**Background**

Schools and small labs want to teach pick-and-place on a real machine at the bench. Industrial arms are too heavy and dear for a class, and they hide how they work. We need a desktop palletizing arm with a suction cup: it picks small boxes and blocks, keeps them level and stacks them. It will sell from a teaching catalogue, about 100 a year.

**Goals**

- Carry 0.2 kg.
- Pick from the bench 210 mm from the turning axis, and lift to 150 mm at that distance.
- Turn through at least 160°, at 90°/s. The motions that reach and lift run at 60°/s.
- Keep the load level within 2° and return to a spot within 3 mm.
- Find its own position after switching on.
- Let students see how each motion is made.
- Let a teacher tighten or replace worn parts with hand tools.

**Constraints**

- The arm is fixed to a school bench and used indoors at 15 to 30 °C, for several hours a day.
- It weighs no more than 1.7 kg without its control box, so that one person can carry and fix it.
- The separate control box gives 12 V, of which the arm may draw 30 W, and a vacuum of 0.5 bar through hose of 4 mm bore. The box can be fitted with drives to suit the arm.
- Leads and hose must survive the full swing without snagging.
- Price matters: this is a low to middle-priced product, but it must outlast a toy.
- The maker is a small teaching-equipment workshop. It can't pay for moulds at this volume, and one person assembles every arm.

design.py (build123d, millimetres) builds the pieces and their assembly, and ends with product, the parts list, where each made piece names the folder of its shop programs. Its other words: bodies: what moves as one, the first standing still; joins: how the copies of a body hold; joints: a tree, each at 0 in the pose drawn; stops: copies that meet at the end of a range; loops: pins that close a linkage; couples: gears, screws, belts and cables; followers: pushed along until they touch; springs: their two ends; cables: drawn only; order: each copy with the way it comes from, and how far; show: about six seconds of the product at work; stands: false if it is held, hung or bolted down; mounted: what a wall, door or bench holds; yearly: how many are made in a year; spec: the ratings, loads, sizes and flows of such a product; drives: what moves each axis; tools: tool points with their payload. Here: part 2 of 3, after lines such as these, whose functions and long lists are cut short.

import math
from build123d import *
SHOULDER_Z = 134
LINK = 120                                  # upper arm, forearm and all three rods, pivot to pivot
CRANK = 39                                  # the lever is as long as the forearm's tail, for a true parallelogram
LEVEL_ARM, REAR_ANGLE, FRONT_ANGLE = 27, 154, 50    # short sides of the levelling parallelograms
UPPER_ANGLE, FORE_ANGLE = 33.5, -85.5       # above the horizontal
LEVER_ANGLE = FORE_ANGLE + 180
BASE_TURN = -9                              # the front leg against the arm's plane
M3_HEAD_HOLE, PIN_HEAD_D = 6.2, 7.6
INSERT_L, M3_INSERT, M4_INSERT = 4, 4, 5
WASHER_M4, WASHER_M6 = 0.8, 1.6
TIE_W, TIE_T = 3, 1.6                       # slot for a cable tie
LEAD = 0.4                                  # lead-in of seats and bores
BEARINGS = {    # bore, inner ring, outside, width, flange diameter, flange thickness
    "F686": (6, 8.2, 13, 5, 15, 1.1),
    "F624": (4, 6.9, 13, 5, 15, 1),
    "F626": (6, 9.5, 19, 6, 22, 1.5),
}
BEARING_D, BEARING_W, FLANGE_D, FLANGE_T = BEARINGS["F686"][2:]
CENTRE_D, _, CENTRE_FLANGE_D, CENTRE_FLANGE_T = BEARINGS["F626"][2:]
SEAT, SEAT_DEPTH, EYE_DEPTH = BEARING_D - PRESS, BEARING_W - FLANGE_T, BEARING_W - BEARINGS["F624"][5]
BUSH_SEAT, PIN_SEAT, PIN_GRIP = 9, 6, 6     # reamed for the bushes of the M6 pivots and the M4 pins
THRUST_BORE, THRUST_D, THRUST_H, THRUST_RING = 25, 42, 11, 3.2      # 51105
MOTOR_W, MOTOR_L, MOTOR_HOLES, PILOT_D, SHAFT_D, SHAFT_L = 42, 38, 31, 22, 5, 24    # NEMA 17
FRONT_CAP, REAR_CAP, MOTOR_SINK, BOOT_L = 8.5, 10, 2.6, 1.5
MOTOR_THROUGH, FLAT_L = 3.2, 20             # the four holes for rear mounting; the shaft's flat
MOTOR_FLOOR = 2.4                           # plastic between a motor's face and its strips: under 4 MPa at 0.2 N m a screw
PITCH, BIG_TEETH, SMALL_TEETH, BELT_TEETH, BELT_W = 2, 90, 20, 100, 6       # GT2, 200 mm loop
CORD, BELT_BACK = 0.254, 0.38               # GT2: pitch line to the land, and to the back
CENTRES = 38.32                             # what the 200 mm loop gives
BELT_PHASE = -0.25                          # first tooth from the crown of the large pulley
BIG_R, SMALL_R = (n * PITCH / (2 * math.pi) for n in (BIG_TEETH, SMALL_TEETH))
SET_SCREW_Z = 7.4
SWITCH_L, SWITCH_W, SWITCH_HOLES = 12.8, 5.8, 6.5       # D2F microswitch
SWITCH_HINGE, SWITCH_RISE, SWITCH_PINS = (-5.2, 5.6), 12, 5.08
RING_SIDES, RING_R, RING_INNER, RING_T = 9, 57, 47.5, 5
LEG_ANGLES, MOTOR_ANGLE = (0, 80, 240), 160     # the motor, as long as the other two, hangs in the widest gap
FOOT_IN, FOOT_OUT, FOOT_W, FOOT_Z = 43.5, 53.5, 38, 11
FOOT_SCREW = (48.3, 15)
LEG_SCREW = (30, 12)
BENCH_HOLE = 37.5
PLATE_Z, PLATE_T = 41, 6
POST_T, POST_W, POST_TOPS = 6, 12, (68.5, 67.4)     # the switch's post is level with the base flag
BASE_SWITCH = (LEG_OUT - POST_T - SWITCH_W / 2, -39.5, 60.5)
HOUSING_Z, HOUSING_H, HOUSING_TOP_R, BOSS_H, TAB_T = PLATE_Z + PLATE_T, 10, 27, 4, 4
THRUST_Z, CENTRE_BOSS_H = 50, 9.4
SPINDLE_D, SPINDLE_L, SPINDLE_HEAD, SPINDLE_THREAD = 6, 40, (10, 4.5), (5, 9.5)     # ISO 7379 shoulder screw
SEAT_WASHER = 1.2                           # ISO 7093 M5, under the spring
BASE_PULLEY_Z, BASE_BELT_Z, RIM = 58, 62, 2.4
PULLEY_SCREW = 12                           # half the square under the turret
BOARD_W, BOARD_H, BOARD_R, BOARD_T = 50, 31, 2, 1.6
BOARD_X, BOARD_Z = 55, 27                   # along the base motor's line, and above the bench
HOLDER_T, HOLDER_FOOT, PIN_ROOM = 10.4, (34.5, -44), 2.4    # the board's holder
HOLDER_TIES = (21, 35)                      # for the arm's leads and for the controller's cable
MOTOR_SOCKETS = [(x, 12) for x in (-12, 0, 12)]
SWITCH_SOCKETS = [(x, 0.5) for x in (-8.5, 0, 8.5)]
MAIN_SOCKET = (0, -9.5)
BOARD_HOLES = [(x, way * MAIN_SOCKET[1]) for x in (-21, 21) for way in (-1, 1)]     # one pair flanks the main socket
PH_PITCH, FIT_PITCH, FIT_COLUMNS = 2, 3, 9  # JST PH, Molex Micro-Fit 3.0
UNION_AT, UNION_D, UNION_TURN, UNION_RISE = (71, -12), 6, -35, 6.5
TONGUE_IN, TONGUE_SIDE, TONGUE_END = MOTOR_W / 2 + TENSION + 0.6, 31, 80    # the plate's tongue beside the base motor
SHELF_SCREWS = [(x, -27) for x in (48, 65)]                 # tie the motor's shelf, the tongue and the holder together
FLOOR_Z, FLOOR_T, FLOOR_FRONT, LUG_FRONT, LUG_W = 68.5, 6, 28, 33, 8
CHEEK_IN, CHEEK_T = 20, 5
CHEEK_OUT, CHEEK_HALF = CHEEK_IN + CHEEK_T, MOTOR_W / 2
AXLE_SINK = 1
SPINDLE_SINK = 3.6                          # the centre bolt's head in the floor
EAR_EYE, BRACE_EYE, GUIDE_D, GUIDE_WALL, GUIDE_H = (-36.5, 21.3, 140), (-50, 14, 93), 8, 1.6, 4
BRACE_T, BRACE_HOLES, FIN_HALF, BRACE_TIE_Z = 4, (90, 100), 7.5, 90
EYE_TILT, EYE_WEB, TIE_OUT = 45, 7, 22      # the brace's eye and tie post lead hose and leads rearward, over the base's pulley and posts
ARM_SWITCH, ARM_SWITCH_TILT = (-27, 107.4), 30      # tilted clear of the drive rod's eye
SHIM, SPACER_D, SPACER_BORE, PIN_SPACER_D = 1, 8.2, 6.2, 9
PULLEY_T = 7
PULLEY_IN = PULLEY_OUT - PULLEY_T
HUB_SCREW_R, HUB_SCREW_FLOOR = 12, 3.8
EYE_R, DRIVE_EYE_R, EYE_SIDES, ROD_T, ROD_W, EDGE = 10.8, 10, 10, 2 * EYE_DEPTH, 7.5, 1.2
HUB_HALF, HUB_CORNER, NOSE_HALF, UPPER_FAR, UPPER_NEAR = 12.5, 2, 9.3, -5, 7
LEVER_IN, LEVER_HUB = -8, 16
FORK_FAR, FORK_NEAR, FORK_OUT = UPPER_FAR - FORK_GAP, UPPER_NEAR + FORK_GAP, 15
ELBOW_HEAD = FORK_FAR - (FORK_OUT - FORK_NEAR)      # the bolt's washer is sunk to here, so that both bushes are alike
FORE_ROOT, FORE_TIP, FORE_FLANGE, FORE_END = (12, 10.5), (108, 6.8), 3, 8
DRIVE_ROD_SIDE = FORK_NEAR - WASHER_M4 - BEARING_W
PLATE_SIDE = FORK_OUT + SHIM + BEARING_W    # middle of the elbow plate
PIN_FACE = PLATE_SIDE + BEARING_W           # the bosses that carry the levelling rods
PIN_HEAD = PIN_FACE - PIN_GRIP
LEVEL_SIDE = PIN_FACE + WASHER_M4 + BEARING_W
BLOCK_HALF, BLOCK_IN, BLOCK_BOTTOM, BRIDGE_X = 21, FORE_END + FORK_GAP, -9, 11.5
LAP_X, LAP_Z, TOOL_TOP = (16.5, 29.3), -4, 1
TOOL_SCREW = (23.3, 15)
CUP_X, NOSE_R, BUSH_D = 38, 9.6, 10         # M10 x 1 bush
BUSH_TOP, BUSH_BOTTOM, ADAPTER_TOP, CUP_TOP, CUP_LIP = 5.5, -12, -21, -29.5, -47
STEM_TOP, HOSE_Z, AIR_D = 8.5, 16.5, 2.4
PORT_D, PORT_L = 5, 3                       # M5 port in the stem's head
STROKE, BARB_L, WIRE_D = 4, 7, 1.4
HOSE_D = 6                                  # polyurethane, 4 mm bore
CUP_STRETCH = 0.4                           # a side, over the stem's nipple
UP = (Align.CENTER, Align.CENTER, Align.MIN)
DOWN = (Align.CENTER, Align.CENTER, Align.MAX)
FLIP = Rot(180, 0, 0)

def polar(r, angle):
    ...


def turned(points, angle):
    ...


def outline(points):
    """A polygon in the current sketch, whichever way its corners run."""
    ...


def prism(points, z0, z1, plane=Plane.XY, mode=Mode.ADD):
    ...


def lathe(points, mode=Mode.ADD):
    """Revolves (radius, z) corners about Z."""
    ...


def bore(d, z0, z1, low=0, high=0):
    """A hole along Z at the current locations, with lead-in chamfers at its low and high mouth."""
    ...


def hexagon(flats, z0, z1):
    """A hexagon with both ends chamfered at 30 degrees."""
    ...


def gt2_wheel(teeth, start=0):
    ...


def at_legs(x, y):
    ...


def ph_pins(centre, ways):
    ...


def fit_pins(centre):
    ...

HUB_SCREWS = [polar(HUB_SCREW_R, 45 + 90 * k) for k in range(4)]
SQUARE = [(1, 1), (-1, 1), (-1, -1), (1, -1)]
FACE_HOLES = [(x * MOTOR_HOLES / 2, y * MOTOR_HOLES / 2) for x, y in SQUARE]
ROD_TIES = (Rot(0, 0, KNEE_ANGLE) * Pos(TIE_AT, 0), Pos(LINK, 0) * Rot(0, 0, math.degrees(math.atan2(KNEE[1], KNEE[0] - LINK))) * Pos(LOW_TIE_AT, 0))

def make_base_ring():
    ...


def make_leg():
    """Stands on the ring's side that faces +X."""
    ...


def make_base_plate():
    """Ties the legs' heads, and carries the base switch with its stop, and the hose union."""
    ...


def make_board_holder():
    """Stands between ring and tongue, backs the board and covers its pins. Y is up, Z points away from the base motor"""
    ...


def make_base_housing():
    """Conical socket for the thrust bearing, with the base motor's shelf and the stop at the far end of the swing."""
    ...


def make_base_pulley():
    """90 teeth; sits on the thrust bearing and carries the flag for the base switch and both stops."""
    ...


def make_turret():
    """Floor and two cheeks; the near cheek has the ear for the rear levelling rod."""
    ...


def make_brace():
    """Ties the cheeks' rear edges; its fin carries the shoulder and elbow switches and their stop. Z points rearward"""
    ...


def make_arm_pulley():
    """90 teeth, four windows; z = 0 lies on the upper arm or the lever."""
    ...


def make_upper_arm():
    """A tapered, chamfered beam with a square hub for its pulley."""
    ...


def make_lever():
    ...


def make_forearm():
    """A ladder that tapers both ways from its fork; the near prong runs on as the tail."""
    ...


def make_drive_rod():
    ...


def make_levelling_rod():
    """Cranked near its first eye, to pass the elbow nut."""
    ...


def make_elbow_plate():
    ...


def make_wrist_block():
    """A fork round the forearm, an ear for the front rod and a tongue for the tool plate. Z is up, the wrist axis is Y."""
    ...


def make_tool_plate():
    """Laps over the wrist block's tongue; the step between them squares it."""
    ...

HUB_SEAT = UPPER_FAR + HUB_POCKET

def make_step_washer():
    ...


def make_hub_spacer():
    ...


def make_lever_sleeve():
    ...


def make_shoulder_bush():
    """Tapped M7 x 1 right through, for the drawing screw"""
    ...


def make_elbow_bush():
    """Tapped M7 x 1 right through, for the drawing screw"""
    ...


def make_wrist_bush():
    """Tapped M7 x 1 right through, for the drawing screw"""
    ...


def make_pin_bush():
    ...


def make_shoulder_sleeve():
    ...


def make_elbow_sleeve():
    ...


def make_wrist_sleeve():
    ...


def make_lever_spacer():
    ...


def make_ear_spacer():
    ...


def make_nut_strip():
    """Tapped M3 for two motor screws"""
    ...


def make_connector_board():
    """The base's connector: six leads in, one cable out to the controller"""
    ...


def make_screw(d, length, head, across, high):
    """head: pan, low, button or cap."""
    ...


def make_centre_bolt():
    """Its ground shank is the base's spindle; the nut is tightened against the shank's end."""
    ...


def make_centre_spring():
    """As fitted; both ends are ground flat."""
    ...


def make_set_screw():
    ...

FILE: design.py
def make_nut(d, flats, high, collar=0):
    """collar: the overall height of a nylon-insert nut."""
    with BuildPart() as nut:
        add(hexagon(flats, 0, high))
        if collar:
            lathe([(0, high), (0.47 * flats, high), (0.47 * flats, collar - 0.7), (0.4 * flats, collar), (0, collar)])
        bore(d, 0, max(high, collar))
    return nut.part


def make_ring(hole, d, z0, z1):
    """A washer or a heat-set insert."""
    with BuildPart() as ring:
        lathe([(hole / 2, z0), (d / 2, z0), (d / 2, z1), (hole / 2, z1)])
    return ring.part


def make_outer_ring(size):
    """With its flange on z = 0, and both shields."""
    _, inner, d, width, flange, high = BEARINGS[size]
    r, low, lip = d / 2, high - width, inner / 2 + 0.1
    with BuildPart() as ring:
        lathe([(lip, low + 0.3), (r - 0.9, low + 0.3), (r - 0.9, low), (r - 0.2, low), (r, low + 0.2), (r, 0), (flange / 2, 0), (flange / 2, high),
               (r - 0.9, high), (r - 0.9, high - 0.3), (lip, high - 0.3)])
    return ring.part


def make_inner_ring(size):
    hole, inner, _, width, _, high = BEARINGS[size]
    return make_ring(hole, inner, high - width, high)


def make_thrust_race():
    """Housing washer, cage and balls of the 51105."""
    track, ball = (THRUST_BORE + THRUST_D) / 4, THRUST_H / 2 - THRUST_RING + 0.3
    with BuildPart() as race:
        lathe([(THRUST_BORE / 2 + 0.5, 0), (THRUST_D / 2, 0), (THRUST_D / 2, THRUST_RING), (THRUST_BORE / 2 + 0.5, THRUST_RING)])
        lathe([(track + x * 3.6, THRUST_H / 2 + y * 0.6) for x, y in SQUARE])
        with Locations((0, 0, THRUST_H / 2)), PolarLocations(track, 15):
            Sphere(ball)
    return race.part


def make_thrust_washer():
    track, ball = (THRUST_BORE + THRUST_D) / 4, THRUST_H / 2 - THRUST_RING + 0.3
    with BuildPart() as washer:
        lathe([(THRUST_BORE / 2, THRUST_H - THRUST_RING), (THRUST_D / 2, THRUST_H - THRUST_RING), (THRUST_D / 2, THRUST_H), (THRUST_BORE / 2, THRUST_H)])
        with Locations((0, 0, THRUST_H / 2)):
            Torus(track, ball + 0.02, mode=Mode.SUBTRACT)
    return washer.part


def motor_block(z0, z1, corner):
    half = MOTOR_W / 2
    with BuildPart() as block:
        prism([p for k in range(4) for p in turned([(half, half - corner), (half - corner, half)], 90 * k)], z0, z1)
        fillet(block.edges().filter_by(Axis.Z), 3)
        with Locations(*FACE_HOLES):
            bore(MOTOR_THROUGH, z0, z1)
    return block.part


def make_motor_front():
    with BuildPart() as cap:
        add(motor_block(-FRONT_CAP, 0, 3.5))
        chamfer(cap.faces().sort_by(Axis.Z)[-1].outer_wire().edges(), 0.5)
        lathe([(0, 0), (PILOT_D / 2, 0), (PILOT_D / 2, 1.7), (PILOT_D / 2 - 0.3, 2), (0, 2)])
        bore(SHAFT_D + 0.1, -FRONT_CAP, 2)
    return cap.part


def make_motor_stator():
    with BuildPart() as stack:
        add(motor_block(REAR_CAP - MOTOR_L, -FRONT_CAP, 5.5))
        bore(26, REAR_CAP - MOTOR_L, -FRONT_CAP)
    return stack.part


def make_motor_rear():
    """The heads of the four mounting screws are sunk in it."""
    with BuildPart() as cap:
        add(motor_block(-MOTOR_L, REAR_CAP - MOTOR_L, 3.5))
        chamfer(cap.faces().sort_by(Axis.Z)[0].outer_wire().edges(), 0.8)
        bore(17, -MOTOR_L, 1.6 - MOTOR_L, low=0.7)
        bore(8.5, 1.6 - MOTOR_L, 4.5 - MOTOR_L, low=0.4)
        bore(SHAFT_D + 0.1, -MOTOR_L, REAR_CAP - MOTOR_L)
        with Locations(*FACE_HOLES):
            bore(6.2, -MOTOR_L, MOTOR_SINK - MOTOR_L, low=0.3)
    return cap.part


def make_motor_boot():
    """The leads leave through it, on the +X side of the rear cap."""
    with BuildPart() as boot:
        with BuildSketch(Plane.YZ.offset(MOTOR_W / 2)), Locations((0, REAR_CAP / 2 - MOTOR_L)):
            RectangleRounded(11, 6, 2)
        extrude(amount=BOOT_L, taper=10)
    return boot.part


def make_motor_rotor():
    """The flat faces +X."""
    r, low, high = SHAFT_D / 2, REAR_CAP - MOTOR_L + 0.3, -FRONT_CAP - 0.3
    with BuildPart() as rotor:
        lathe([(0, 3 - MOTOR_L), (r, 3 - MOTOR_L), (r, low), (12.8, low), (12.8, high), (r, high), (r, SHAFT_L - 0.4), (r - 0.4, SHAFT_L), (0, SHAFT_L)])
        with Locations((r, 0, SHAFT_L)):
            Box(1, SHAFT_D, FLAT_L, align=DOWN, mode=Mode.SUBTRACT)
    return rotor.part


def make_motor_pulley():
    """20 teeth; z = 0 is the middle of the belt, and the hub lies above."""
    with BuildPart() as pulley:
        extrude(gt2_wheel(SMALL_TEETH), 3.7, both=True)
        lathe([(0, -4.9), (8, -4.9), (8, -4.1), (6.5, -3.7), (0, -3.7)])
        lathe([(0, 3.7), (8, 3.7), (8, 10.7), (7.6, 11.1), (0, 11.1)])
        bore(SHAFT_D, -4.9, 11.1, 0.3, 0.3)
        with Locations((0, 0, SET_SCREW_Z)), Locations(Rot(0, 90, 0), Rot(-90, 0, 0)):
            bore(3, 0, 8)
    return pulley.part


def make_belt():
    """Round the large pulley at the origin and the small one on +X."""
    lean = math.asin((BIG_R - SMALL_R) / CENTRES)
    big, run, small = BIG_R * (math.pi / 2 + lean), CENTRES * math.cos(lean), SMALL_R * (math.pi / 2 - lean)

    def along(s, out):
        """The point s along the cord from the large pulley's crown, out beyond it."""
        s = (s + big + run + small) % (2 * (big + run + small)) - big - run - small
        way, s = math.copysign(1, s), abs(s)
        angle = min(s, big) / BIG_R + max(s - big - run, 0) / SMALL_R
        part = min(max((s - big) / run, 0), 1)
        r = BIG_R + (SMALL_R - BIG_R) * part + out
        return CENTRES * part - r * math.cos(angle), -way * r * math.sin(angle)

    def loop(out):
        with BuildSketch() as sketch:
            with BuildLine():
                ThreePointArc(along(-big, out), along(0, out), along(big, out))
                Line(along(big, out), along(big + run, out))
                ThreePointArc(along(big + run, out), along(big + run + small, out), along(-big - run, out))
                Line(along(-big - run, out), along(-big, out))
            make_face()
        return sketch.sketch

    with BuildPart() as belt:
        with BuildSketch():
            add(loop(BELT_BACK))
            add(loop(-CORD), mode=Mode.SUBTRACT)
            with Locations(*[along(BELT_PHASE + k * PITCH, -CORD - 0.2) for k in range(BELT_TEETH)]):
                Circle(0.55)
        extrude(amount=BELT_W / 2, both=True)
    return belt.part


def make_switch():
    """Origin between the screw holes; the lever lies above, the terminals below."""
    with BuildPart() as switch:
        with Locations((0, 0, -1.5)):
            Box(SWITCH_L, SWITCH_W, 6.5, align=UP)
            with GridLocations(SWITCH_PINS, 0, 3, 1):
                Box(0.9, 0.9, 3.5, align=DOWN)
        with Locations((SWITCH_HINGE[0], 0, 5)), GridLocations(0, 4.3, 1, 2):
            Box(2.2, 1.2, 1.3, align=UP)
        with Locations(Plane.XZ):
            with Locations(SWITCH_HINGE):
                bore(0.7, -SWITCH_W / 2, SWITCH_W / 2)
            with GridLocations(SWITCH_HOLES, 0, 2, 1):
                bore(2.1, -SWITCH_W / 2, SWITCH_W / 2)
    return switch.part


def make_switch_lever():
    with BuildPart() as lever:
        with Locations(Plane.XZ), Locations(SWITCH_HINGE):
            Cylinder(0.3, 5)
            with Locations(Rot(0, 0, SWITCH_RISE) * Pos(SWITCH_L / 2, 0)):
                Box(SWITCH_L, 0.3, 3)
    return lever.part


def make_ph_socket(ways):
    width = (ways + 0.95) * PH_PITCH
    with BuildPart() as socket:
        with Locations((0, -0.55)):
            Box(width, 4.5, 6, align=UP)
            with Locations((0, 0, 1.5)):
                Box(width - 1, 3.5, 4.5, align=UP, mode=Mode.SUBTRACT)
        with Locations((0, 1.45, 2.5)):
            Box(width - 4.6, 0.5, 3.5, align=UP, mode=Mode.SUBTRACT)      # keyway
        with Locations(*ph_pins((0, 0), ways)):
            Cylinder(0.32, 3.2, align=DOWN)
    return socket.part


def make_ph_plug(ways):
    width = (ways + 0.95) * PH_PITCH
    with BuildPart() as plug:
        with Locations((0, -0.55, 1.5)):
            Box(width - 1, 3.6, 4.5, align=UP)      # with its friction ribs
        with Locations((0, -0.55, 6)):
            Box(width, 4.5, 2, align=UP)
        with Locations((0, 1.45, 2.5)):
            Box(width - 4.7, 0.5, 3.5, align=UP)        # key
    return plug.part


def make_main_socket():
    with BuildPart() as socket:
        Box(FIT_COLUMNS * FIT_PITCH + 3.65, 7.4, 9.9, align=UP)
        with Locations((0, -4.2, 9.9)):
            Box(1.4, 1.4, 3, align=DOWN)    # catch
        with Locations(*fit_pins((0, 0))):
            Cylinder(0.45, 3.2, align=DOWN)
            with Locations((0, 0, 9.9)):
                Box(2.5, 2.5, 7, align=DOWN, mode=Mode.SUBTRACT)
    return socket.part


def barb(z, way):
    """The corners of a barb for 4 mm hose, from its root to its tip."""
    return [(r, z + way * share * BARB_L) for r, share in ((1.9, 0), (1.9, 0.5), (2.4, 0.5), (1.7, 1), (AIR_D / 2, 1))]


def make_hose_union():
    """An elbow: the arm's hose lies along +X, under the swinging motors; the pump's comes from below."""
    end = -PLATE_T - 4
    with BuildPart() as branch:
        lathe([(0, 0), (3.2, 0), (3.2, 4), *barb(4, 1), (0, 4 + BARB_L)])
    level = Pos(0, 0, UNION_RISE) * Rot(0, 90, 0)
    with BuildPart() as union:
        lathe([(0, end - BARB_L), *barb(end, -1)[::-1], (UNION_D / 2 - LEAD, end), (UNION_D / 2, end + LEAD), (UNION_D / 2, 0),
               (3.5, 0), (3.5, UNION_RISE + 3.5), (0, UNION_RISE + 3.5)])
        add(hexagon(9, 0, 2))
        add(level * branch.part)
        bore(AIR_D, end - BARB_L, UNION_RISE + 1.5)
        with Locations(level):
            bore(AIR_D - 0.2, 0, 4 + BARB_L)
    return union.part


def make_holder_bush():
    with BuildPart() as bush:
        add(hexagon(13, BUSH_BOTTOM, BLOCK_BOTTOM))
        lathe([(0, BLOCK_BOTTOM), (BUSH_D / 2, BLOCK_BOTTOM), (BUSH_D / 2, BUSH_TOP - 0.5), (BUSH_D / 2 - 0.5, BUSH_TOP), (0, BUSH_TOP)])
        bore(6.1, BUSH_BOTTOM, BUSH_TOP)
    return bush.part


NIPPLE = [(3.5, CUP_TOP), (3.5, CUP_TOP - 4), (4.6, CUP_TOP - 4), (4.6, CUP_TOP - 5.5), (3.4, CUP_TOP - 7)]


def make_holder_stem():
    """Hollow from the cup to the port; its head is the stop against the spring."""
    with BuildPart() as stem:
        lathe([(0, CUP_TOP - 7), *NIPPLE[::-1], (3, CUP_TOP), (3, BUSH_TOP), (4, BUSH_TOP), (4, STEM_TOP), (0, STEM_TOP)])
        add(hexagon(12, CUP_TOP, ADAPTER_TOP))
        bore(AIR_D, CUP_TOP - 7, STEM_TOP)
        bore(PORT_D, STEM_TOP - PORT_L - 1, STEM_TOP)
    return stem.part


def make_hose_nipple():
    with BuildPart() as nipple:
        lathe([(0, STEM_TOP - PORT_L), (PORT_D / 2, STEM_TOP - PORT_L), (PORT_D / 2, STEM_TOP), (3.1, STEM_TOP),
               (3.1, HOSE_Z - 2.4), (3.4, HOSE_Z - 2.4), (3.4, HOSE_Z), *barb(HOSE_Z, 1), (0, HOSE_Z + BARB_L)])
        add(hexagon(7, STEM_TOP, STEM_TOP + 3.5))
        bore(AIR_D, STEM_TOP - PORT_L, HOSE_Z + BARB_L)
    return nipple.part


def make_holder_spring():
    """11 long when free: 1.5 N on the stop, 4.6 N at full stroke."""
    wire, radius, turns, length = 0.7, 4.4, 4, BUSH_BOTTOM - ADAPTER_TOP
    with BuildPart() as spring:
        with BuildLine():
            coil = Helix((length - wire) / turns, length - wire, radius, center=(0, 0, wire / 2))
        with BuildSketch(Plane(coil @ 0, z_dir=coil % 0)):
            Circle(wire / 2)
        sweep(is_frenet=True)
    return spring.part


def make_suction_cup():
    """Bellows cup, 16 mm."""
    outside = [(7.9, CUP_TOP - 7.6), (5.4, CUP_TOP - 9.6), (8.3, CUP_TOP - 12.2), (5.2, CUP_TOP - 14.8)]
    inside = [(4.2, CUP_TOP - 14.8), (7.2, CUP_TOP - 12.2), (4.4, CUP_TOP - 9.6), (6.4, CUP_TOP - 7.8)]
    with BuildPart() as cup:
        with BuildSketch(Plane.XZ) as wall:
            outline([(7.9, CUP_TOP), *outside, (8, CUP_LIP + 0.5), (8, CUP_LIP), (7.4, CUP_LIP), *inside, *[(r - CUP_STRETCH, z) for r, z in NIPPLE[::-1]]])
            fillet([v for v in wall.vertices() if v.X > 4.7 and v.Y > CUP_LIP + 1], 0.45)
        revolve(axis=Axis.Z)
    return cup.part


def make_cable_tie():
    """Through a slot, and round the hose or the leads that lie on the bar above it."""
    with BuildPart() as tie:
        with BuildSketch(Plane.YZ):
            with Locations((0, 5.4)):
                RectangleRounded(ROD_W + 2, 12.4, 2)
            with Locations((0, 5.7)):
                RectangleRounded(ROD_W, 9.8, 1, mode=Mode.SUBTRACT)
            with Locations((0, 2.4)):
                Rectangle(ROD_W, 3.2, mode=Mode.SUBTRACT)
        extrude(amount=1.25, both=True)
        with Locations((0, ROD_W / 2 + 2, 2.5)):
            Box(4.5, 4, 4.5)
        chamfer(tie.edges().group_by(Axis.Y)[-1], 1)
    return tie.part


# ================================================================ where everything sits
def in_plane(point, r, angle):
    x, z = polar(r, angle)
    return point + Vector(x, 0, z)


def link(point, angle=0, side=0):
    """X along the link, Z toward the near side."""
    x, z = polar(1, angle)
    return Plane(point + Vector(0, -side, 0), (x, 0, z), (0, -1, 0)).location


def near(point, side):
    return link(point, 0, side)


def far(point, side):
    return link(point, 0, side) * FLIP


def spot(place, x=0, y=0, z=0):
    return (place * Pos(x, y, z)).position


def way_of(place, x=0, y=0, z=1):
    return spot(place, x, y, z) - place.position


SHOULDER = Vector(0, 0, SHOULDER_Z)
ELBOW = in_plane(SHOULDER, LINK, UPPER_ANGLE)
WRIST = in_plane(ELBOW, LINK, FORE_ANGLE)
LEVER_PIN, TAIL_PIN = (in_plane(p, CRANK, LEVER_ANGLE) for p in (SHOULDER, ELBOW))
EAR_PIN, PLATE_REAR_PIN = (in_plane(p, LEVEL_ARM, REAR_ANGLE) for p in (SHOULDER, ELBOW))
PLATE_FRONT_PIN, WRIST_PIN = (in_plane(p, LEVEL_ARM, FRONT_ANGLE) for p in (ELBOW, WRIST))
BASE = Rot(0, 0, BASE_TURN)
SHELF = BASE * Rot(0, 0, MOTOR_ANGLE)
BOARD_HOLDER = SHELF * Pos(BOARD_X, -TONGUE_IN) * Rot(90, 0, 0)
BOARD = BOARD_HOLDER * Pos(0, BOARD_Z, HOLDER_T) * Rot(0, 0, 180)       # the main socket's latch faces up
UNION = SHELF * Pos(*UNION_AT, HOUSING_Z) * Rot(0, 0, UNION_TURN)
BRACE = Plane((-CHEEK_HALF, 0, 0), (0, -1, 0), (-1, 0, 0)).location
REAR_ROD = link(PLATE_REAR_PIN, UPPER_ANGLE + 180, LEVEL_SIDE) * FLIP
TIE, LOW_TIE = (REAR_ROD * place for place in ROD_TIES)
BRACE_TIE = BRACE * Plane((0, BRACE_TIE_Z, TIE_OUT), (0, 0, 1), (0, -1, 0)).location
BASE_TIE = BOARD_HOLDER * Plane((BOARD_W / 2 + TIE_T / 2, HOLDER_TIES[0], TIE_W / 2 + 2), (0, 0, 1), (1, 0, 0)).location
TOOL = Pos(WRIST + Vector(CUP_X, 0, 0))
AXES = ("base", "shoulder", "elbow")
ARM_MOTOR = SHOULDER - Vector(0, 0, CENTRES)
BELT_SIDE = PULLEY_IN + PULLEY_T / 2
MOTORS = dict(zip(AXES, (SHELF * Pos(CENTRES, 0, HOUSING_Z), link(ARM_MOTOR, -90, CHEEK_OUT) * FLIP, link(ARM_MOTOR, -90, -CHEEK_OUT))))
BELTS = dict(zip(AXES, (SHELF * Pos(0, 0, BASE_BELT_Z) * FLIP, link(SHOULDER, -90, BELT_SIDE), link(SHOULDER, -90, -BELT_SIDE) * FLIP)))
SWITCHES = dict(zip(AXES, (BASE * Plane(BASE_SWITCH, (0, 0, 1), (0, 1, 0)).location,
                           *[Pos(ARM_SWITCH[0], way * (FIN_HALF + SWITCH_W / 2), ARM_SWITCH[1]) * Rot(0, -ARM_SWITCH_TILT, 0) for way in (-1, 1)])))
SITES = {}      # piece: [(what it belongs to, body, place), ...]


def site(piece, tag, body, *where):
    SITES.setdefault(piece, []).extend((tag, body, place) for place in where)


def bearing(size, tag, seat, axle, place):
    site(f"{size} outer ring", tag, seat, place)
    site(f"{size} inner ring", tag, axle, place)


def copies(piece, tag=None):
    return [f"{piece}-{k}" for k, (t, _, _) in enumerate(SITES[piece], 1) if tag in (None, t)]


def each(piece, shape):
    return [place * shape for _, _, place in SITES[piece]]


# Base
site("Base ring", "", "base", BASE)
site("Leg", "", "base", *[BASE * Rot(0, 0, a) for a in LEG_ANGLES])
site("M4 insert", "Base ring", "base", *[BASE * Pos(*p, RING_T) for p in at_legs(*FOOT_SCREW)])
site("M4 insert", "Base ring", "base", *[BASE * Pos(*polar(BENCH_HOLE, a), INSERT_L) for a in LEG_ANGLES])
site("M4 insert", "Base ring", "base", SHELF * Pos(*HOLDER_FOOT, RING_T))
site("Foot screw", "", "base", *[BASE * Pos(*p, FOOT_Z) for p in at_legs(*FOOT_SCREW)], SHELF * Pos(*HOLDER_FOOT, FOOT_Z))
site("M3 insert", "Leg", "base", *[BASE * Pos(*p, PLATE_Z) for p in at_legs(*LEG_SCREW)])
site("Base plate", "", "base", BASE * Pos(0, 0, PLATE_Z))
site("Base housing", "", "base", BASE * Pos(0, 0, HOUSING_Z))
site("Housing screw", "", "base", *[BASE * Pos(*p, HOUSING_Z + BOSS_H) for p in at_legs(*LEG_SCREW)])
site("Thrust race", "", "base", Pos(0, 0, THRUST_Z))
site("Hose union", "", "base", UNION)
site("Union nut", "", "base", UNION * Pos(0, 0, -PLATE_T) * FLIP)
site("Board holder", "", "base", BOARD_HOLDER)
site("M3 insert", "Board holder", "base", *[SHELF * Pos(*p, PLATE_Z) for p in SHELF_SCREWS], *[BOARD * Pos(*p) for p in BOARD_HOLES])
site("Housing screw", "", "base", *[SHELF * Pos(*p, HOUSING_Z + TAB_T) for p in SHELF_SCREWS])
site("Connector board", "", "base", BOARD)
site("Board screw", "", "base", *[BOARD * Pos(*p, BOARD_T) for p in BOARD_HOLES])
site("Main socket", "", "base", BOARD * Pos(*MAIN_SOCKET, BOARD_T))
MOTOR_PLUGS = dict(zip(("elbow", "shoulder", "base"), (BOARD * Pos(*p, BOARD_T) for p in MOTOR_SOCKETS)))
SWITCH_PLUGS = dict(zip(("elbow", "shoulder", "base"), (BOARD * Pos(*p, BOARD_T) for p in SWITCH_SOCKETS)))

# The three drives and their homing switches
for axis in AXES:
    body, motor = "base" if axis == "base" else "turret", MOTORS[axis]
    small = BELTS[axis] * Pos(CENTRES, 0) * Rot(0, 0, math.degrees(BELT_PHASE / SMALL_R)) * (Pos() if axis == "base" else FLIP)
    for piece in ("Motor front cap", "Motor stator", "Motor rear cap", "Motor boot"):
        site(piece, axis, body, motor)
    site("Motor rotor", axis, f"{axis} rotor", Plane(motor.position, way_of(small, 1, 0, 0), way_of(motor)).location)
    site("Motor pulley", axis, f"{axis} rotor", small)
    site("Set screw", axis, f"{axis} rotor", small * Pos(SHAFT_D / 2 + 4.5, 0, SET_SCREW_Z) * Rot(0, 90, 0), small * Pos(0, SHAFT_D / 2 + 5, SET_SCREW_Z) * Rot(-90, 0, 0))
    # The screws go in from the motor's back, so the belt is tensioned from outside with the arm in place
    site("Motor screw", axis, body, *[motor * Pos(*p, MOTOR_SINK - MOTOR_L) * FLIP for p in FACE_HOLES])
    site("Nut strip", axis, body, *[motor * Rot(0, 0, 0 if axis == "base" else 90) * Pos(0, way * MOTOR_HOLES / 2, MOTOR_FLOOR) for way in (-1, 1)])
    site("Belt", axis, body, BELTS[axis])
    site("Switch", axis, body, SWITCHES[axis])
    site("Switch lever", axis, f"{axis} switch lever", SWITCHES[axis])
    for piece, plugs in (("Motor", MOTOR_PLUGS), ("Switch", SWITCH_PLUGS)):
        site(f"{piece} socket", axis, "base", plugs[axis])
        site(f"{piece} plug", axis, "base", plugs[axis])
for x in (-SWITCH_HOLES / 2, SWITCH_HOLES / 2):
    site("Base switch screw", "", "base", SWITCHES["base"] * Pos(x, SWITCH_W / 2 + POST_T) * Rot(-90, 0, 0))
    site("M2 nut", "base", "base", SWITCHES["base"] * Pos(x, -SWITCH_W / 2) * Rot(90, 0, 0))
    site("Arm switch screw", "", "turret", SWITCHES["shoulder"] * Pos(x, -SWITCH_W / 2) * Rot(90, 0, 0))
    site("M2 nut", "brace", "turret", SWITCHES["elbow"] * Pos(x, SWITCH_W / 2) * Rot(-90, 0, 0))

# Turret: the spindle is pressed into the pulley and runs in two F626. The spring draws the thrust bearing shut through the lower one (C0 880 N)
# with 205 N, so its balls stay down to 1.8 N m of tilt, twice what the payload asks; 0.2 mm of creep costs 10 N
SPINDLE_Z = FLOOR_Z + FLOOR_T - SPINDLE_SINK
site("Turret", "", "turret", Pos(0, 0, FLOOR_Z))
site("Base pulley", "", "turret", Pos(0, 0, BASE_PULLEY_Z))
site("Thrust washer", "", "turret", Pos(0, 0, THRUST_Z))
site("M3 insert", "Base pulley", "turret", *[Pos(x * PULLEY_SCREW, y * PULLEY_SCREW, FLOOR_Z) for x, y in SQUARE])
site("Pulley screw", "base", "turret", *[Pos(x * PULLEY_SCREW, y * PULLEY_SCREW, FLOOR_Z + FLOOR_T - 3) for x, y in SQUARE])
bearing("F626", "base low", "base", "turret", Pos(0, 0, HOUSING_Z) * FLIP)
bearing("F626", "base high", "base", "turret", Pos(0, 0, HOUSING_Z + CENTRE_BOSS_H))
site("Centre bolt", "", "turret", Pos(0, 0, SPINDLE_Z))

site("Step washer", "base", "turret", Pos(0, 0, HOUSING_Z - CENTRE_FLANGE_T - SHIM))
site("Centre spring", "", "turret", Pos(0, 0, SPINDLE_Z - SPINDLE_L))
site("Seat washer", "", "turret", Pos(0, 0, SPINDLE_Z - SPINDLE_L) * FLIP)
site("M5 lock nut", "", "turret", Pos(0, 0, SPINDLE_Z - SPINDLE_L - SEAT_WASHER) * FLIP)
site("Brace", "", "turret", BRACE)
site("Tapping screw", "brace", "turret", *[BRACE * Pos(way * (CHEEK_IN + CHEEK_T / 2), z, BRACE_T) for way in (-1, 1) for z in BRACE_HOLES])

# Shoulder: upper arm and lever, each with a pulley, side by side on one bolt
site("Upper arm", "", "upper arm", link(SHOULDER, UPPER_ANGLE))
site("Lever", "", "lever", link(SHOULDER, LEVER_ANGLE))
for body, pulley in (("upper arm", link(SHOULDER, UPPER_ANGLE, PULLEY_IN)), ("lever", link(SHOULDER, LEVER_ANGLE + 90, -PULLEY_IN) * FLIP)):
    site("Arm pulley", body, body, pulley)
    site("M3 insert", body.capitalize(), body, *[pulley * Pos(*p) for p in HUB_SCREWS])
    site("Pulley screw", body, body, *[pulley * Pos(*p, HUB_SCREW_FLOOR) for p in HUB_SCREWS])
    bearing("F686", f"{body} pulley", body, "turret", pulley * Pos(0, 0, PULLEY_T - FLANGE_T))
bearing("F686", "upper arm hub", "upper arm", "turret", far(SHOULDER, HUB_SEAT))
bearing("F686", "lever hub", "lever", "turret", near(SHOULDER, LEVER_IN))
site("Shoulder sleeve", "", "turret", near(SHOULDER, HUB_SEAT + SEAT_DEPTH))
site("Hub spacer", "", "turret", far(SHOULDER, HUB_SEAT - FLANGE_T))
site("Lever sleeve", "", "turret", far(SHOULDER, LEVER_IN - SEAT_DEPTH))
site("Shoulder bush", "near", "turret", far(SHOULDER, CHEEK_OUT - AXLE_SINK))
site("Shoulder bush", "far", "turret", near(SHOULDER, AXLE_SINK - CHEEK_OUT))
site("Shoulder bolt", "", "turret", near(SHOULDER, CHEEK_OUT - AXLE_SINK))
site("M6 washer", "shoulder", "turret", far(SHOULDER, AXLE_SINK - CHEEK_OUT))
site("M6 lock nut", "shoulder", "turret", far(SHOULDER, AXLE_SINK - CHEEK_OUT - WASHER_M6))

# Elbow and wrist: each is a fork that clamps the inner rings of the link inside it
site("Forearm", "", "forearm", link(ELBOW, FORE_ANGLE))
site("Elbow plate", "", "elbow plate", near(ELBOW, PLATE_SIDE))
site("Wrist block", "", "wrist", Pos(WRIST))
for tag, point, inside, fork, (back, front), (head, face), nut, bolt in (
        ("elbow", ELBOW, "upper arm", "forearm", (UPPER_FAR, UPPER_NEAR), (ELBOW_HEAD, FORK_OUT), PIN_FACE, "Elbow bolt"),
        ("wrist", WRIST, "forearm", "wrist", (-FORE_END, FORE_END), (-BLOCK_HALF, BLOCK_HALF), BLOCK_HALF, "Pivot bolt")):
    bearing("F686", f"{tag} near", inside, fork, near(point, front))
    bearing("F686", f"{tag} far", inside, fork, far(point, back))
    site(f"{tag.capitalize()} sleeve", tag, fork, near(point, back + SEAT_DEPTH))
    site(f"{tag.capitalize()} bush", "near", fork, far(point, face))
    site(f"{tag.capitalize()} bush", "far", fork, near(point, head))
    site("M6 washer", tag, fork, far(point, head))
    site(bolt, tag, fork, far(point, head - WASHER_M6))
    site("M6 lock nut", tag, fork, near(point, nut))
site("Step washer", "elbow plate", "forearm", near(ELBOW, FORK_OUT))
bearing("F686", "plate near", "elbow plate", "forearm", near(ELBOW, PLATE_SIDE + SEAT_DEPTH))
bearing("F686", "plate far", "elbow plate", "forearm", far(ELBOW, PLATE_SIDE - SEAT_DEPTH))

# Rods: two F624 in each eye, clamped on an M4 pin that stands in a bush
site("Drive rod", "", "drive rod", link(LEVER_PIN, UPPER_ANGLE, DRIVE_ROD_SIDE))
site("Levelling rod", "rear rod", "rear rod", REAR_ROD)
site("Levelling rod", "front rod", "front rod", link(PLATE_FRONT_PIN, FORE_ANGLE, LEVEL_SIDE))
site("Cable tie", "", "rear rod", TIE, LOW_TIE)
site("Cable tie", "", "turret", BRACE_TIE)
site("Cable tie", "", "base", BASE_TIE)
EYES = {"lever": (LEVER_PIN, "drive rod", "lever"), "tail": (TAIL_PIN, "drive rod", "forearm"),
        "ear": (EAR_PIN, "rear rod", "turret"), "plate rear": (PLATE_REAR_PIN, "rear rod", "elbow plate"),
        "plate front": (PLATE_FRONT_PIN, "front rod", "elbow plate"), "wrist": (WRIST_PIN, "front rod", "wrist")}
for tag, (point, eye, pin) in EYES.items():
    side = DRIVE_ROD_SIDE if eye == "drive rod" else LEVEL_SIDE
    bearing("F624", f"{tag} near", eye, pin, near(point, side + EYE_DEPTH))
    bearing("F624", f"{tag} far", eye, pin, far(point, side - EYE_DEPTH))
    if tag not in ("lever", "ear", "tail"):
        site("Pin bush", "Wrist block" if pin == "wrist" else "Elbow plate", pin, far(point, side - BEARING_W))
        site("Rod pin", pin, pin, far(point, PIN_HEAD))
        site("M4 lock nut", tag, pin, near(point, side + BEARING_W))
site("Lever spacer", "", "lever", near(LEVER_PIN, LEVER_IN))
site("Lever pin", "", "lever", near(LEVER_PIN, DRIVE_ROD_SIDE + BEARING_W))
site("Pin bush", "Lever", "lever", near(LEVER_PIN, LEVER_IN - PIN_GRIP - WASHER_M4))
site("M4 lock nut", "lever", "lever", far(LEVER_PIN, LEVER_IN - PIN_GRIP - WASHER_M4))
site("Pin bush", "Forearm", "forearm", near(TAIL_PIN, DRIVE_ROD_SIDE + BEARING_W))
site("Drive pin", "tail", "forearm", near(TAIL_PIN, FORK_OUT))
site("M4 washer", "tail", "forearm", far(TAIL_PIN, DRIVE_ROD_SIDE - BEARING_W))
site("M4 lock nut", "tail", "forearm", far(TAIL_PIN, DRIVE_ROD_SIDE - BEARING_W - WASHER_M4))
site("M4 insert", "Turret", "turret", near(EAR_PIN, CHEEK_OUT))
site("Ear spacer", "", "turret", near(EAR_PIN, CHEEK_OUT))
site("Ear screw", "", "turret", near(EAR_PIN, LEVEL_SIDE + BEARING_W))

# Tool
site("Tool plate", "", "wrist", Pos(WRIST))
site("M4 insert", "Wrist block", "wrist", *[Pos(WRIST) * Pos(TOOL_SCREW[0], way * TOOL_SCREW[1], LAP_Z) for way in (-1, 1)])
site("Tool screw", "", "wrist", *[Pos(WRIST) * Pos(TOOL_SCREW[0], way * TOOL_SCREW[1], TOOL_TOP) for way in (-1, 1)])
site("Holder bush", "", "wrist", TOOL)
site("Holder nut", "", "wrist", TOOL * Pos(0, 0, TOOL_TOP) * Rot(0, 0, 25))
site("Holder spring", "", "wrist", TOOL * Pos(0, 0, ADAPTER_TOP))
site("Holder stem", "", "cup", TOOL)
site("Hose nipple", "", "cup", TOOL)
site("Suction cup", "", "cup", TOOL)

if __name__ == "__main__":
    assembly = Compound(children=[
        *each("Base ring", make_base_ring()),  # Base ring
        *each("Leg", make_leg()),  # Leg
        *each("Base plate", make_base_plate()),  # Base plate
        *each("Board holder", make_board_holder()),  # Board holder
        *each("Base housing", make_base_housing()),  # Base housing
        *each("Base pulley", make_base_pulley()),  # Base pulley
        *each("Turret", make_turret()),  # Turret
        *each("Brace", make_brace()),  # Brace
        *each("Arm pulley", make_arm_pulley()),  # Arm pulley
        *each("Upper arm", make_upper_arm()),  # Upper arm
        *each("Lever", make_lever()),  # Lever
        *each("Forearm", make_forearm()),  # Forearm
        *each("Drive rod", make_drive_rod()),  # Drive rod
        *each("Levelling rod", make_levelling_rod()),  # Levelling rod
        *each("Elbow plate", make_elbow_plate()),  # Elbow plate
        *each("Wrist block", make_wrist_block()),  # Wrist block
        *each("Tool plate", make_tool_plate()),  # Tool plate
        *each("Hub spacer", make_hub_spacer()),  # Hub spacer
        *each("Lever sleeve", make_lever_sleeve()),  # Lever sleeve
        *each("Step washer", make_step_washer()),  # Step washer
        *each("Shoulder sleeve", make_shoulder_sleeve()),  # Shoulder sleeve
        *each("Elbow sleeve", make_elbow_sleeve()),  # Elbow sleeve
        *each("Wrist sleeve", make_wrist_sleeve()),  # Wrist sleeve
        *each("Shoulder bush", make_shoulder_bush()),  # Shoulder bush
        *each("Elbow bush", make_elbow_bush()),  # Elbow bush
        *each("Wrist bush", make_wrist_bush()),  # Wrist bush
        *each("Pin bush", make_pin_bush()),  # Pin bush
        *each("Lever spacer", make_lever_spacer()),  # Lever spacer
        *each("Ear spacer", make_ear_spacer()),  # Ear spacer
        *each("Nut strip", make_nut_strip()),  # Nut strip
        *each("Connector board", make_connector_board()),  # Connector board
        *each("Motor front cap", make_motor_front()),  # Motor front cap
        *each("Motor stator", make_motor_stator()),  # Motor stator
        *each("Motor rear cap", make_motor_rear()),  # Motor rear cap
        *each("Motor boot", make_motor_boot()),  # Motor boot
        *each("Motor rotor", make_motor_rotor()),  # Motor rotor
        *each("Motor pulley", make_motor_pulley()),  # Motor pulley
        *each("Belt", make_belt()),  # Belt
        *each("Thrust race", make_thrust_race()),  # Thrust race
        *each("Thrust washer", make_thrust_washer()),  # Thrust washer
        *each("F686 outer ring", make_outer_ring("F686")),  # F686 outer ring
        *each("F686 inner ring", make_inner_ring("F686")),  # F686 inner ring
        *each("F624 outer ring", make_outer_ring("F624")),  # F624 outer ring
        *each("F624 inner ring", make_inner_ring("F624")),  # F624 inner ring
        *each("F626 outer ring", make_outer_ring("F626")),  # F626 outer ring
        *each("F626 inner ring", make_inner_ring("F626")),  # F626 inner ring
        *each("Switch", make_switch()),  # Switch
        *each("Switch lever", make_switch_lever()),  # Switch lever
        *each("Motor socket", make_ph_socket(4)),  # Motor socket
        *each("Motor plug", make_ph_plug(4)),  # Motor plug
        *each("Switch socket", make_ph_socket(2)),  # Switch socket
        *each("Switch plug", make_ph_plug(2)),  # Switch plug
        *each("Main socket", make_main_socket()),  # Main socket
        *each("Hose union", make_hose_union()),  # Hose union
        *each("Cable tie", make_cable_tie()),  # Cable tie
        *each("Holder bush", make_holder_bush()),  # Holder bush
        *each("Holder stem", make_holder_stem()),  # Holder stem
        *each("Holder spring", make_holder_spring()),  # Holder spring
        *each("Holder nut", make_nut(BUSH_D, 16, 3.5)),  # Holder nut
        *each("Hose nipple", make_hose_nipple()),  # Hose nipple
        *each("Suction cup", make_suction_cup()),  # Suction cup
        *each("Centre bolt", make_centre_bolt()),  # Centre bolt
        *each("Centre spring", make_centre_spring()),  # Centre spring
        *each("Seat washer", make_ring(5.3, 15, 0, SEAT_WASHER)),  # Seat washer
        *each("Shoulder bolt", make_screw(6, 60, "pan", 12, 4.6)),  # Shoulder bolt
        *each("Elbow bolt", make_screw(6, 50, "button", 10.5, 3.3)),  # Elbow bolt
        *each("Pivot bolt", make_screw(6, 55, "button", 10.5, 3.3)),  # Pivot bolt
        *each("Ear screw", make_screw(4, 16, "pan", 8, 3.1)),  # Ear screw
        *each("Drive pin", make_screw(4, 25, "pan", 8, 3.1)),  # Drive pin
        *each("Lever pin", make_screw(4, 30, "pan", 8, 3.1)),  # Lever pin
        *each("Rod pin", make_screw(4, 25, "button", PIN_HEAD_D, 2.2)),  # Rod pin
        *each("Foot screw", make_screw(4, 10, "pan", 8, 3.1)),  # Foot screw
        *each("Tool screw", make_screw(4, 10, "low", 8, 1.5)),  # Tool screw
        *each("Housing screw", make_screw(3, 16, "cap", 5.5, 3)),  # Housing screw
        *each("Pulley screw", make_screw(3, 8, "cap", 5.5, 3)),  # Pulley screw
        *each("Motor screw", make_screw(3, 40, "pan", 5.6, 2.4)),  # Motor screw
        *each("Board screw", make_screw(3, 6, "pan", 5.6, 2.4)),  # Board screw
        *each("Set screw", make_set_screw()),  # Set screw
        *each("Base switch screw", make_screw(2, 14, "pan", 4, 1.6)),  # Base switch screw
        *each("Arm switch screw", make_screw(2, 30, "pan", 4, 1.6)),  # Arm switch screw
        *each("Tapping screw", make_screw(2.2, 9.5, "pan", 4.2, 1.8)),  # Tapping screw
        *each("Union nut", make_nut(UNION_D, 10, 3)),  # Union nut
        *each("M6 lock nut", make_nut(6, 10, 5.2, 7)),  # M6 lock nut
        *each("M5 lock nut", make_nut(5, 8, 4.7, 6.2)),  # M5 lock nut
        *each("M4 lock nut", make_nut(4, 7, 3.2, 5)),  # M4 lock nut
        *each("M2 nut", make_nut(2, 4, 1.6)),  # M2 nut
        *each("M6 washer", make_ring(6.4, 12, 0, WASHER_M6)),  # M6 washer
        *each("M4 washer", make_ring(4.3, 9, 0, WASHER_M4)),  # M4 washer
        *each("M4 insert", make_ring(4, M4_INSERT, -INSERT_L, 0)),  # M4 insert
        *each("M3 insert", make_ring(3, M3_INSERT, -INSERT_L, 0)),  # M3 insert
    ])


# ================================================================ cables
def route(points, d, finish):
    """A cable through (body, point) pairs, or (body, point, heading) where the heading is fixed."""
    spots = [Vector(p[1]) for p in points]
    ways = [Vector(p[2]) if len(p) > 2 else (spots[k + 1] - spots[k]).normalized() + (spots[k] - spots[k - 1]).normalized() for k, p in enumerate(points)]
    return {"d": d, "finish": finish, "through": [[p[0], list(s), list(w.normalized())] for p, s, w in zip(points, spots, ways)]}


def ribbon(count, *path):
    """Wires side by side through (body, middle, the way they spread)."""
    return [[(on, Vector(point) + Vector(spread).normalized() * (k - (count - 1) / 2) * WIRE_PITCH) for on, point, spread in path] for k in range(count)]


def loom(path, across, slots):
    """Wires in one round bundle through (body, point); slots: their places in it."""
    spots, frames = [Vector(point) for _, point in path], []
    for k, (on, _) in enumerate(path):
        along = (spots[min(k + 1, len(path) - 1)] - spots[max(k - 1, 0)]).normalized()
        across = (Vector(across) - along * along.dot(Vector(across))).normalized()
        frames.append((on, spots[k], across, along.cross(across)))
    return [[(on, point + (a * u + b * v) * WIRE_PITCH) for on, point, a, b in frames] for u, v in slots]


def leads(axis, starts, heading, runs, plug, colours):
    """Wires from their terminals, along each of the runs in turn, to a plug."""
    body, pins = "base" if axis == "base" else "turret", ph_pins((0, -0.55), len(colours))
    return [route([(body, starts[k], heading), *[point for run in runs for point in run[k]], ("base", spot(plug, *pins[k], 8), -way_of(plug))], WIRE_D, colour)
            for k, colour in enumerate(colours)]


def motor_leads(axis, heading, *runs):
    starts = [spot(MOTORS[axis], MOTOR_W / 2 + BOOT_L, y, REAR_CAP / 2 - MOTOR_L) for y, _ in ph_pins((0, 0), 4)]
    return leads(axis, starts, heading, runs, MOTOR_PLUGS[axis], ("red rubber", "#1c3f94 rubber", "#12452f rubber", "black rubber"))


def switch_leads(axis, heading, *runs):
    """On the common and the normally closed terminal: a broken lead or a pulled plug reads as a tripped switch."""
    return leads(axis, [spot(SWITCHES[axis], x, 0, -5) for x in (-SWITCH_PINS, SWITCH_PINS)], heading, runs, SWITCH_PLUGS[axis], ("black rubber", "#e8b818 rubber"))


def by_board(x, y, z, spread=(1, 0, 0)):
    return "base", spot(BOARD, x, y, z), way_of(BOARD, *spread)


def by_shelf(x, y, z):
    return "base", spot(SHELF, x, y, z)


def to_plug(count, x, y):
    """From the base's tie round the board's end to the plug at (x, y)."""
    return ribbon(count, by_board(-29, 3.5 + y / 2, 16 + x / 4, (-1, 0, 1)), by_board(x - 6, y, 23 + x / 4, (1, 0, 1)))


X, Y, Z = (1, 0, 0), (0, 1, 0), (0, 0, 1)
WIRE_PITCH, BUNDLE_Z, SLEEVE_D = WIRE_D * 1.05, 7.2, 6.5
# The turret's twelve leads are tied to the brace and to the board holder; the loop between the ties takes the base's full swing
THROUGH_TIE = [by_shelf(99, -10, 21), *[("base", spot(BASE_TIE, x, 0, z)) for x, z in ((-9, BUNDLE_Z + 2), (0, BUNDLE_Z), (8, BUNDLE_Z))]]
LOOM = [*[("turret", spot(BRACE_TIE, x, 0, BUNDLE_Z)) for x in (-3, 3)], ("turret", (-55, 5, 81)), ("turret", (-63, 17, 75)),
        by_shelf(79, 2, 64), by_shelf(98, -12, 53), by_shelf(121, -31, 45), by_shelf(129, -35, 31), by_shelf(117, -21, 21), *THROUGH_TIE]
wiring = [
    *motor_leads("base", way_of(SHELF, 1, 0, 0),
                 ribbon(4, (*by_shelf(74, -3, 12), way_of(SHELF, 0.5, 1, 0)), (*by_shelf(85, -18, 8), way_of(SHELF, 1, 0.2, 0)),
                        by_board(-30, 19, 8, (-1, 0, 0.3)), by_board(-18, 17, 24, (-0.5, 0, 1)), by_board(6, 12, 26, (1, 0, 1)))),
    *motor_leads("shoulder", (1, -0.7, -0.7),
                 ribbon(4, ("turret", (8.5, -62.5, 69), (1, 0, 0.8)), ("turret", (11, -64, 63), X), ("turret", (8, -64, 57), (1, 0, -1)),
                        ("turret", (0, -64, 55), (0, 0, -1)), ("turret", (-10, -64, 56), (-0.4, 0, -1)), ("turret", (-17, -62, 62), (-1, 0, -0.5)),
                        ("turret", (-22, -57, 70), (-1, 0, -0.3)), ("turret", (-26, -46, 77), (-1, 0, 0)), ("turret", (-27, -31, 81), (-1, 0, 0)),
                        ("turret", (-28, -16, 82), (-1, 0, 0)), ("turret", (-32, -6, 82), (-1, -0.5, -0.5))),
                 loom(LOOM, Y, [(-1.5, 0), (-0.5, 0), (-1.5, -1), (-0.5, -1)]), to_plug(4, *MOTOR_SOCKETS[1])),
    *motor_leads("elbow", (-1, 0, -0.7),
                 ribbon(4, ("turret", (-11, 58, 70.5), Y), ("turret", (-23, 55, 71.5), (1, 1, 0)), ("turret", (-27, 45, 77), X), ("turret", (-27, 30, 81), X),
                        ("turret", (-28, 16, 82), X), ("turret", (-32, 6, 82), (1, -0.5, 0.5))),
                 loom(LOOM, Y, [(0.5, -1), (1.5, -1), (0.5, 0), (1.5, 0)]), to_plug(4, *MOTOR_SOCKETS[0])),
    route([("turret", (3.5, -62, 71.4), (1, -0.2, -0.4)), ("turret", (9, -63, 68.4), (0.7, -0.3, -0.8))],
          SLEEVE_D, "black rubber"),        # shrink sleeve on the shoulder motor's leads; it swings outside the base switch's post
    *switch_leads("base", -way_of(SWITCHES["base"]),
                  ribbon(2, ("base", spot(BASE, 23, -50.5, 58), Z), ("base", (5, -54, 59), Z), ("base", (-10, -52, 57), Z), ("base", (-25, -46, 53), Z),
                         ("base", (-38, -20, 50), Z), (*by_shelf(58, 29, 46), Z), (*by_shelf(82, 14, 37), Z), (*by_shelf(98, 2, 29), Z)),
                  loom(THROUGH_TIE, Z, [(1.75, -0.5), (1.75, 0.5)]), to_plug(2, *SWITCH_SOCKETS[2])),
    *switch_leads("shoulder", (-0.6, 0, -0.8), ribbon(2, ("turret", (-30, -8, 96), (1, 0.5, -1)), ("turret", (-33, -6, 87), (1, 1, -1))), loom(LOOM, Y, [(-1.5, 1), (-0.5, 1)]), to_plug(2, *SWITCH_SOCKETS[1])),
    *switch_leads("elbow", (-0.6, 0, -0.8), ribbon(2, ("turret", (-30, 8, 96), (1, -0.5, -1)), ("turret", (-33, 6, 87), (1, -1, -1))), loom(LOOM, Y, [(1.5, 1), (0.5, 1)]), to_plug(2, *SWITCH_SOCKETS[0])),
]
ON_ROD = EYE_DEPTH + HOSE_D / 2 + 0.3
HOSE_LOOP, LOOP_R = (126, -29), 22          # behind the base motor, lying flat under the motors' swing
hose = route([("cup", spot(TOOL, z=HOSE_Z), Z), ("cup", spot(TOOL, z=HOSE_Z + BARB_L), Z), ("forearm", (158.5, 0, 147)), ("forearm", (168, -2, 198.5)), ("forearm", (154.5, -8, 238)),
              ("forearm", (117.5, -18, 254)), ("rear rod", (84, -24, 240)), ("rear rod", spot(TIE, 0, 0, ON_ROD), (-0.75, 0, -0.65)), ("rear rod", (33, -24, 189)),
              ("rear rod", spot(LOW_TIE, 0, 0, ON_ROD), (-1, 0, -0.6)), ("turret", (-24.5, -22.5, 159), (-1, 0, -0.45)),
              # It slides in both eyes as the shoulder moves; the loop before the union takes the base's full swing
              ("turret", (EAR_EYE[0], -EAR_EYE[1], EAR_EYE[2]), (0, 0, -1)), ("turret", (-38.5, -18, 116)),
              ("turret", (BRACE_EYE[0], -BRACE_EYE[1], BRACE_EYE[2]), in_plane(Vector(0, 0.2, 0), 1, -90 - EYE_TILT)), ("turret", (-61, -7, 83)), ("turret", (-80, 21, 73)),
              *[("base", spot(SHELF * Pos(*HOSE_LOOP), *polar(LOOP_R, a), z), way_of(SHELF, *polar(1, a - 90), -0.1)) for a, z in ((60, 66), (0, 62), (-60, 58), (-120, 55))],
              *[("base", spot(UNION, x, 0, UNION_RISE), -way_of(UNION, 1, 0, 0)) for x in (4 + BARB_L, 4)]], HOSE_D, "#e6e6ee rubber")


# ================================================================ order of assembly
def put(piece, tag=None, way=None, travel=60):
    """One step for each direction that the copies come from: their own +Z, unless way is given."""
    steps = {}
    for name, (_, _, place) in zip(copies(piece), SITES[piece]):
        if name in copies(piece, tag):
            steps.setdefault(tuple(round(v, 4) for v in way or way_of(place)), []).append(name)
    return [{"put": names, "from": list(heading), "travel": travel} for heading, names in steps.items()]


def unit(pieces, tag=None, way=None, travel=60):
    """The parts of one bought unit go in together."""
    return [{**put(pieces[0], tag, way, travel)[0], "put": [name for piece in pieces for name in copies(piece, tag)]}]


def press(size, *tags):
    return [step for tag in tags for step in unit((f"{size} outer ring", f"{size} inner ring"), tag, travel=20)]


def group(name, *steps):
    first, *rest = (step for some in steps for step in some)
    return [{"group": name, "steps": [{"put": first["put"]}, *rest]}]


def fit(name, way, travel=60):
    return [{"put": [f"@{name}"], "from": list(way), "travel": travel}]


def motor_group(axis):
    return group(f"{axis} motor", unit(MOTOR_PARTS, axis), put("Motor pulley", axis, way_of(MOTORS[axis])), put("Set screw", axis, travel=15))


def mount(axis, way, strips):
    return [*put("Nut strip", axis, strips, 45), *fit(f"{axis} motor", way), *put("Motor screw", axis, travel=45)]


def bushes(piece):
    return [*put(piece, "near", NEAR, 15), *put(piece, "far", FAR, 15)]


def belt(axis):
    # A closed loop is laid over both pulleys before its axle goes in
    return [{"put": copies("Belt", axis), "in_place": "wound"}]


def rod_group(name, piece, tag, *eyes):
    return group(name, put(piece, tag), *[press("F624", f"{eye} near", f"{eye} far") for eye in eyes])


MOTOR_PARTS = ("Motor stator", "Motor front cap", "Motor rear cap", "Motor boot", "Motor rotor")
SWITCH_PARTS = ("Switch", "Switch lever")
NEAR, FAR, DOWNWARD, REARWARD = (0, -1, 0), (0, 1, 0), (0, 0, -1), (-1, 0, 0)
order = [
    {"put": copies("Base ring")}, *put("M4 insert", "Base ring"), *put("Leg"), *put("M3 insert", "Leg"),
    *group("board", put("Connector board"), put("Main socket"), put("Motor socket"), put("Switch socket")),
    *group("holder", put("Board holder"), put("M3 insert", "Board holder"), fit("board", way_of(BOARD)), put("Board screw")),
    *fit("holder", Z), *put("Foot screw"),
    *group("plate", put("Base plate"), unit(SWITCH_PARTS, "base", Z), put("Base switch screw", travel=20), put("M2 nut", "base", travel=10), put("Hose union"), put("Union nut")),
    *fit("plate", Z),
    *motor_group("base"),
    *group("housing", put("Base housing"), press("F626", "base low", "base high"), mount("base", DOWNWARD, way_of(SHELF, 1, 0, 0))),
    *fit("housing", Z, 80), *put("Housing screw"), *unit(("Thrust race", "Thrust washer")),
    *group("turret", put("Base pulley"), put("M3 insert", "Base pulley"), put("Turret"), put("Pulley screw", "base", travel=90), put("M4 insert", "Turret"),
           put("Centre bolt", travel=120)),
    *belt("base"), *fit("turret", Z, 70),
    *put("Step washer", "base", DOWNWARD), *put("Centre spring", way=DOWNWARD), *put("Seat washer"), *put("M5 lock nut"),
    *motor_group("shoulder"), *mount("shoulder", NEAR, REARWARD), *motor_group("elbow"), *mount("elbow", FAR, REARWARD),
    *rod_group("drive rod", "Drive rod", None, "lever", "tail"),
    *group("lever", put("Lever"), put("M3 insert", "Lever"), put("Pin bush", "Lever", FAR), press("F686", "lever hub"), put("Lever sleeve"), put("Arm pulley", "lever"),
           put("Pulley screw", "lever"), press("F686", "lever pulley"), put("Lever spacer"), fit("drive rod", NEAR), put("Lever pin"), put("M4 lock nut", "lever")),
    *group("upper arm", put("Upper arm"), put("M3 insert", "Upper arm"), press("F686", "upper arm hub"), put("Shoulder sleeve"), put("Arm pulley", "upper arm"),
           put("Pulley screw", "upper arm"), press("F686", "upper arm pulley", "elbow far"), put("Elbow sleeve"), press("F686", "elbow near"), put("Hub spacer")),
    *fit("lever", Z, 90), *fit("upper arm", X, 90),
    *belt("shoulder"), *belt("elbow"),
    *bushes("Shoulder bush"), *put("Shoulder bolt", travel=80), *put("M6 washer", "shoulder"), *put("M6 lock nut", "shoulder"),
    *group("brace", put("Brace"), unit(SWITCH_PARTS, "shoulder"), unit(SWITCH_PARTS, "elbow"), put("Arm switch screw"), put("M2 nut", "brace")),
    *fit("brace", way_of(BRACE)), *put("Tapping screw", "brace"),
    *group("forearm", put("Forearm"), put("Pin bush", "Forearm", FAR), press("F686", "wrist far"), put("Wrist sleeve"), press("F686", "wrist near")),
    *fit("forearm", X), *bushes("Elbow bush"),
    *group("elbow plate", put("Elbow plate"), press("F686", "plate near", "plate far"), put("Pin bush", "Elbow plate", NEAR), put("Rod pin", "elbow plate")),
    *put("M6 washer", "elbow"), *put("Elbow bolt", travel=80), *put("Step washer", "elbow plate"), *fit("elbow plate", NEAR), *put("M6 lock nut", "elbow"),
    *put("Drive pin", "tail"), *put("M4 washer", "tail"), *put("M4 lock nut", "tail"),
    *group("wrist", put("Wrist block"), put("M4 insert", "Wrist block"), put("Pin bush", "Wrist block", NEAR), put("Rod pin", "wrist")),
    *fit("wrist", X), *bushes("Wrist bush"), *put("M6 washer", "wrist"), *put("Pivot bolt", travel=80), *put("M6 lock nut", "wrist"),
    *rod_group("rear rod", "Levelling rod", "rear rod", "ear", "plate rear"), *rod_group("front rod", "Levelling rod", "front rod", "plate front", "wrist"),
    *put("Ear spacer"), *fit("rear rod", NEAR), *fit("front rod", NEAR), *put("Ear screw"),
    *[step for tag in ("plate rear", "plate front", "wrist") for step in put("M4 lock nut", tag)],
    *put("Tool plate", way=X), *put("Tool screw"),
    *unit(("Holder bush", "Holder stem", "Holder spring"), way=DOWNWARD, travel=36), *put("Holder nut"), *put("Hose nipple"), *put("Suction cup", way=DOWNWARD, travel=15),
    *put("Motor plug", travel=20), *put("Switch plug", travel=20), {"put": copies("Cable tie"), "in_place": "tied"},
]


# ================================================================ product
def printed(name, finish="#f2f0ed plastic"):
    return {"folder": name.lower().replace(" ", "_"), "material": "PETG", "finish": finish}


def bought(name, material, finish, grams, **more):
    return {"bought": name, "material": material, "finish": finish, "grams": grams, **more}


def thread(d, pitch, start, end, male=False):
    return {"male": male, "d": d, "pitch": pitch, "from": list(start), "to": list(end)}


def hinge(name, on, moves, at, axis=NEAR, **more):
    return {"name": name, "type": "hinge", "on": on, "moves": moves, "at": list(at), "axis": list(axis), **more}


def pin(point, side):
    return near(point, side).position


STEPPER = "NEMA 17 stepper motor 42 x 38 with through holes for rear mounting, 1.8 deg, 0.45 N m at 1.5 A, 2.3 ohm, 12 V drive"
HOLDER = "spring-loaded suction cup holder M10x1, 4 mm stroke, M5 port"
MICROSWITCH = "microswitch D2F-01L with hinge lever, 30 V 0.1 A"
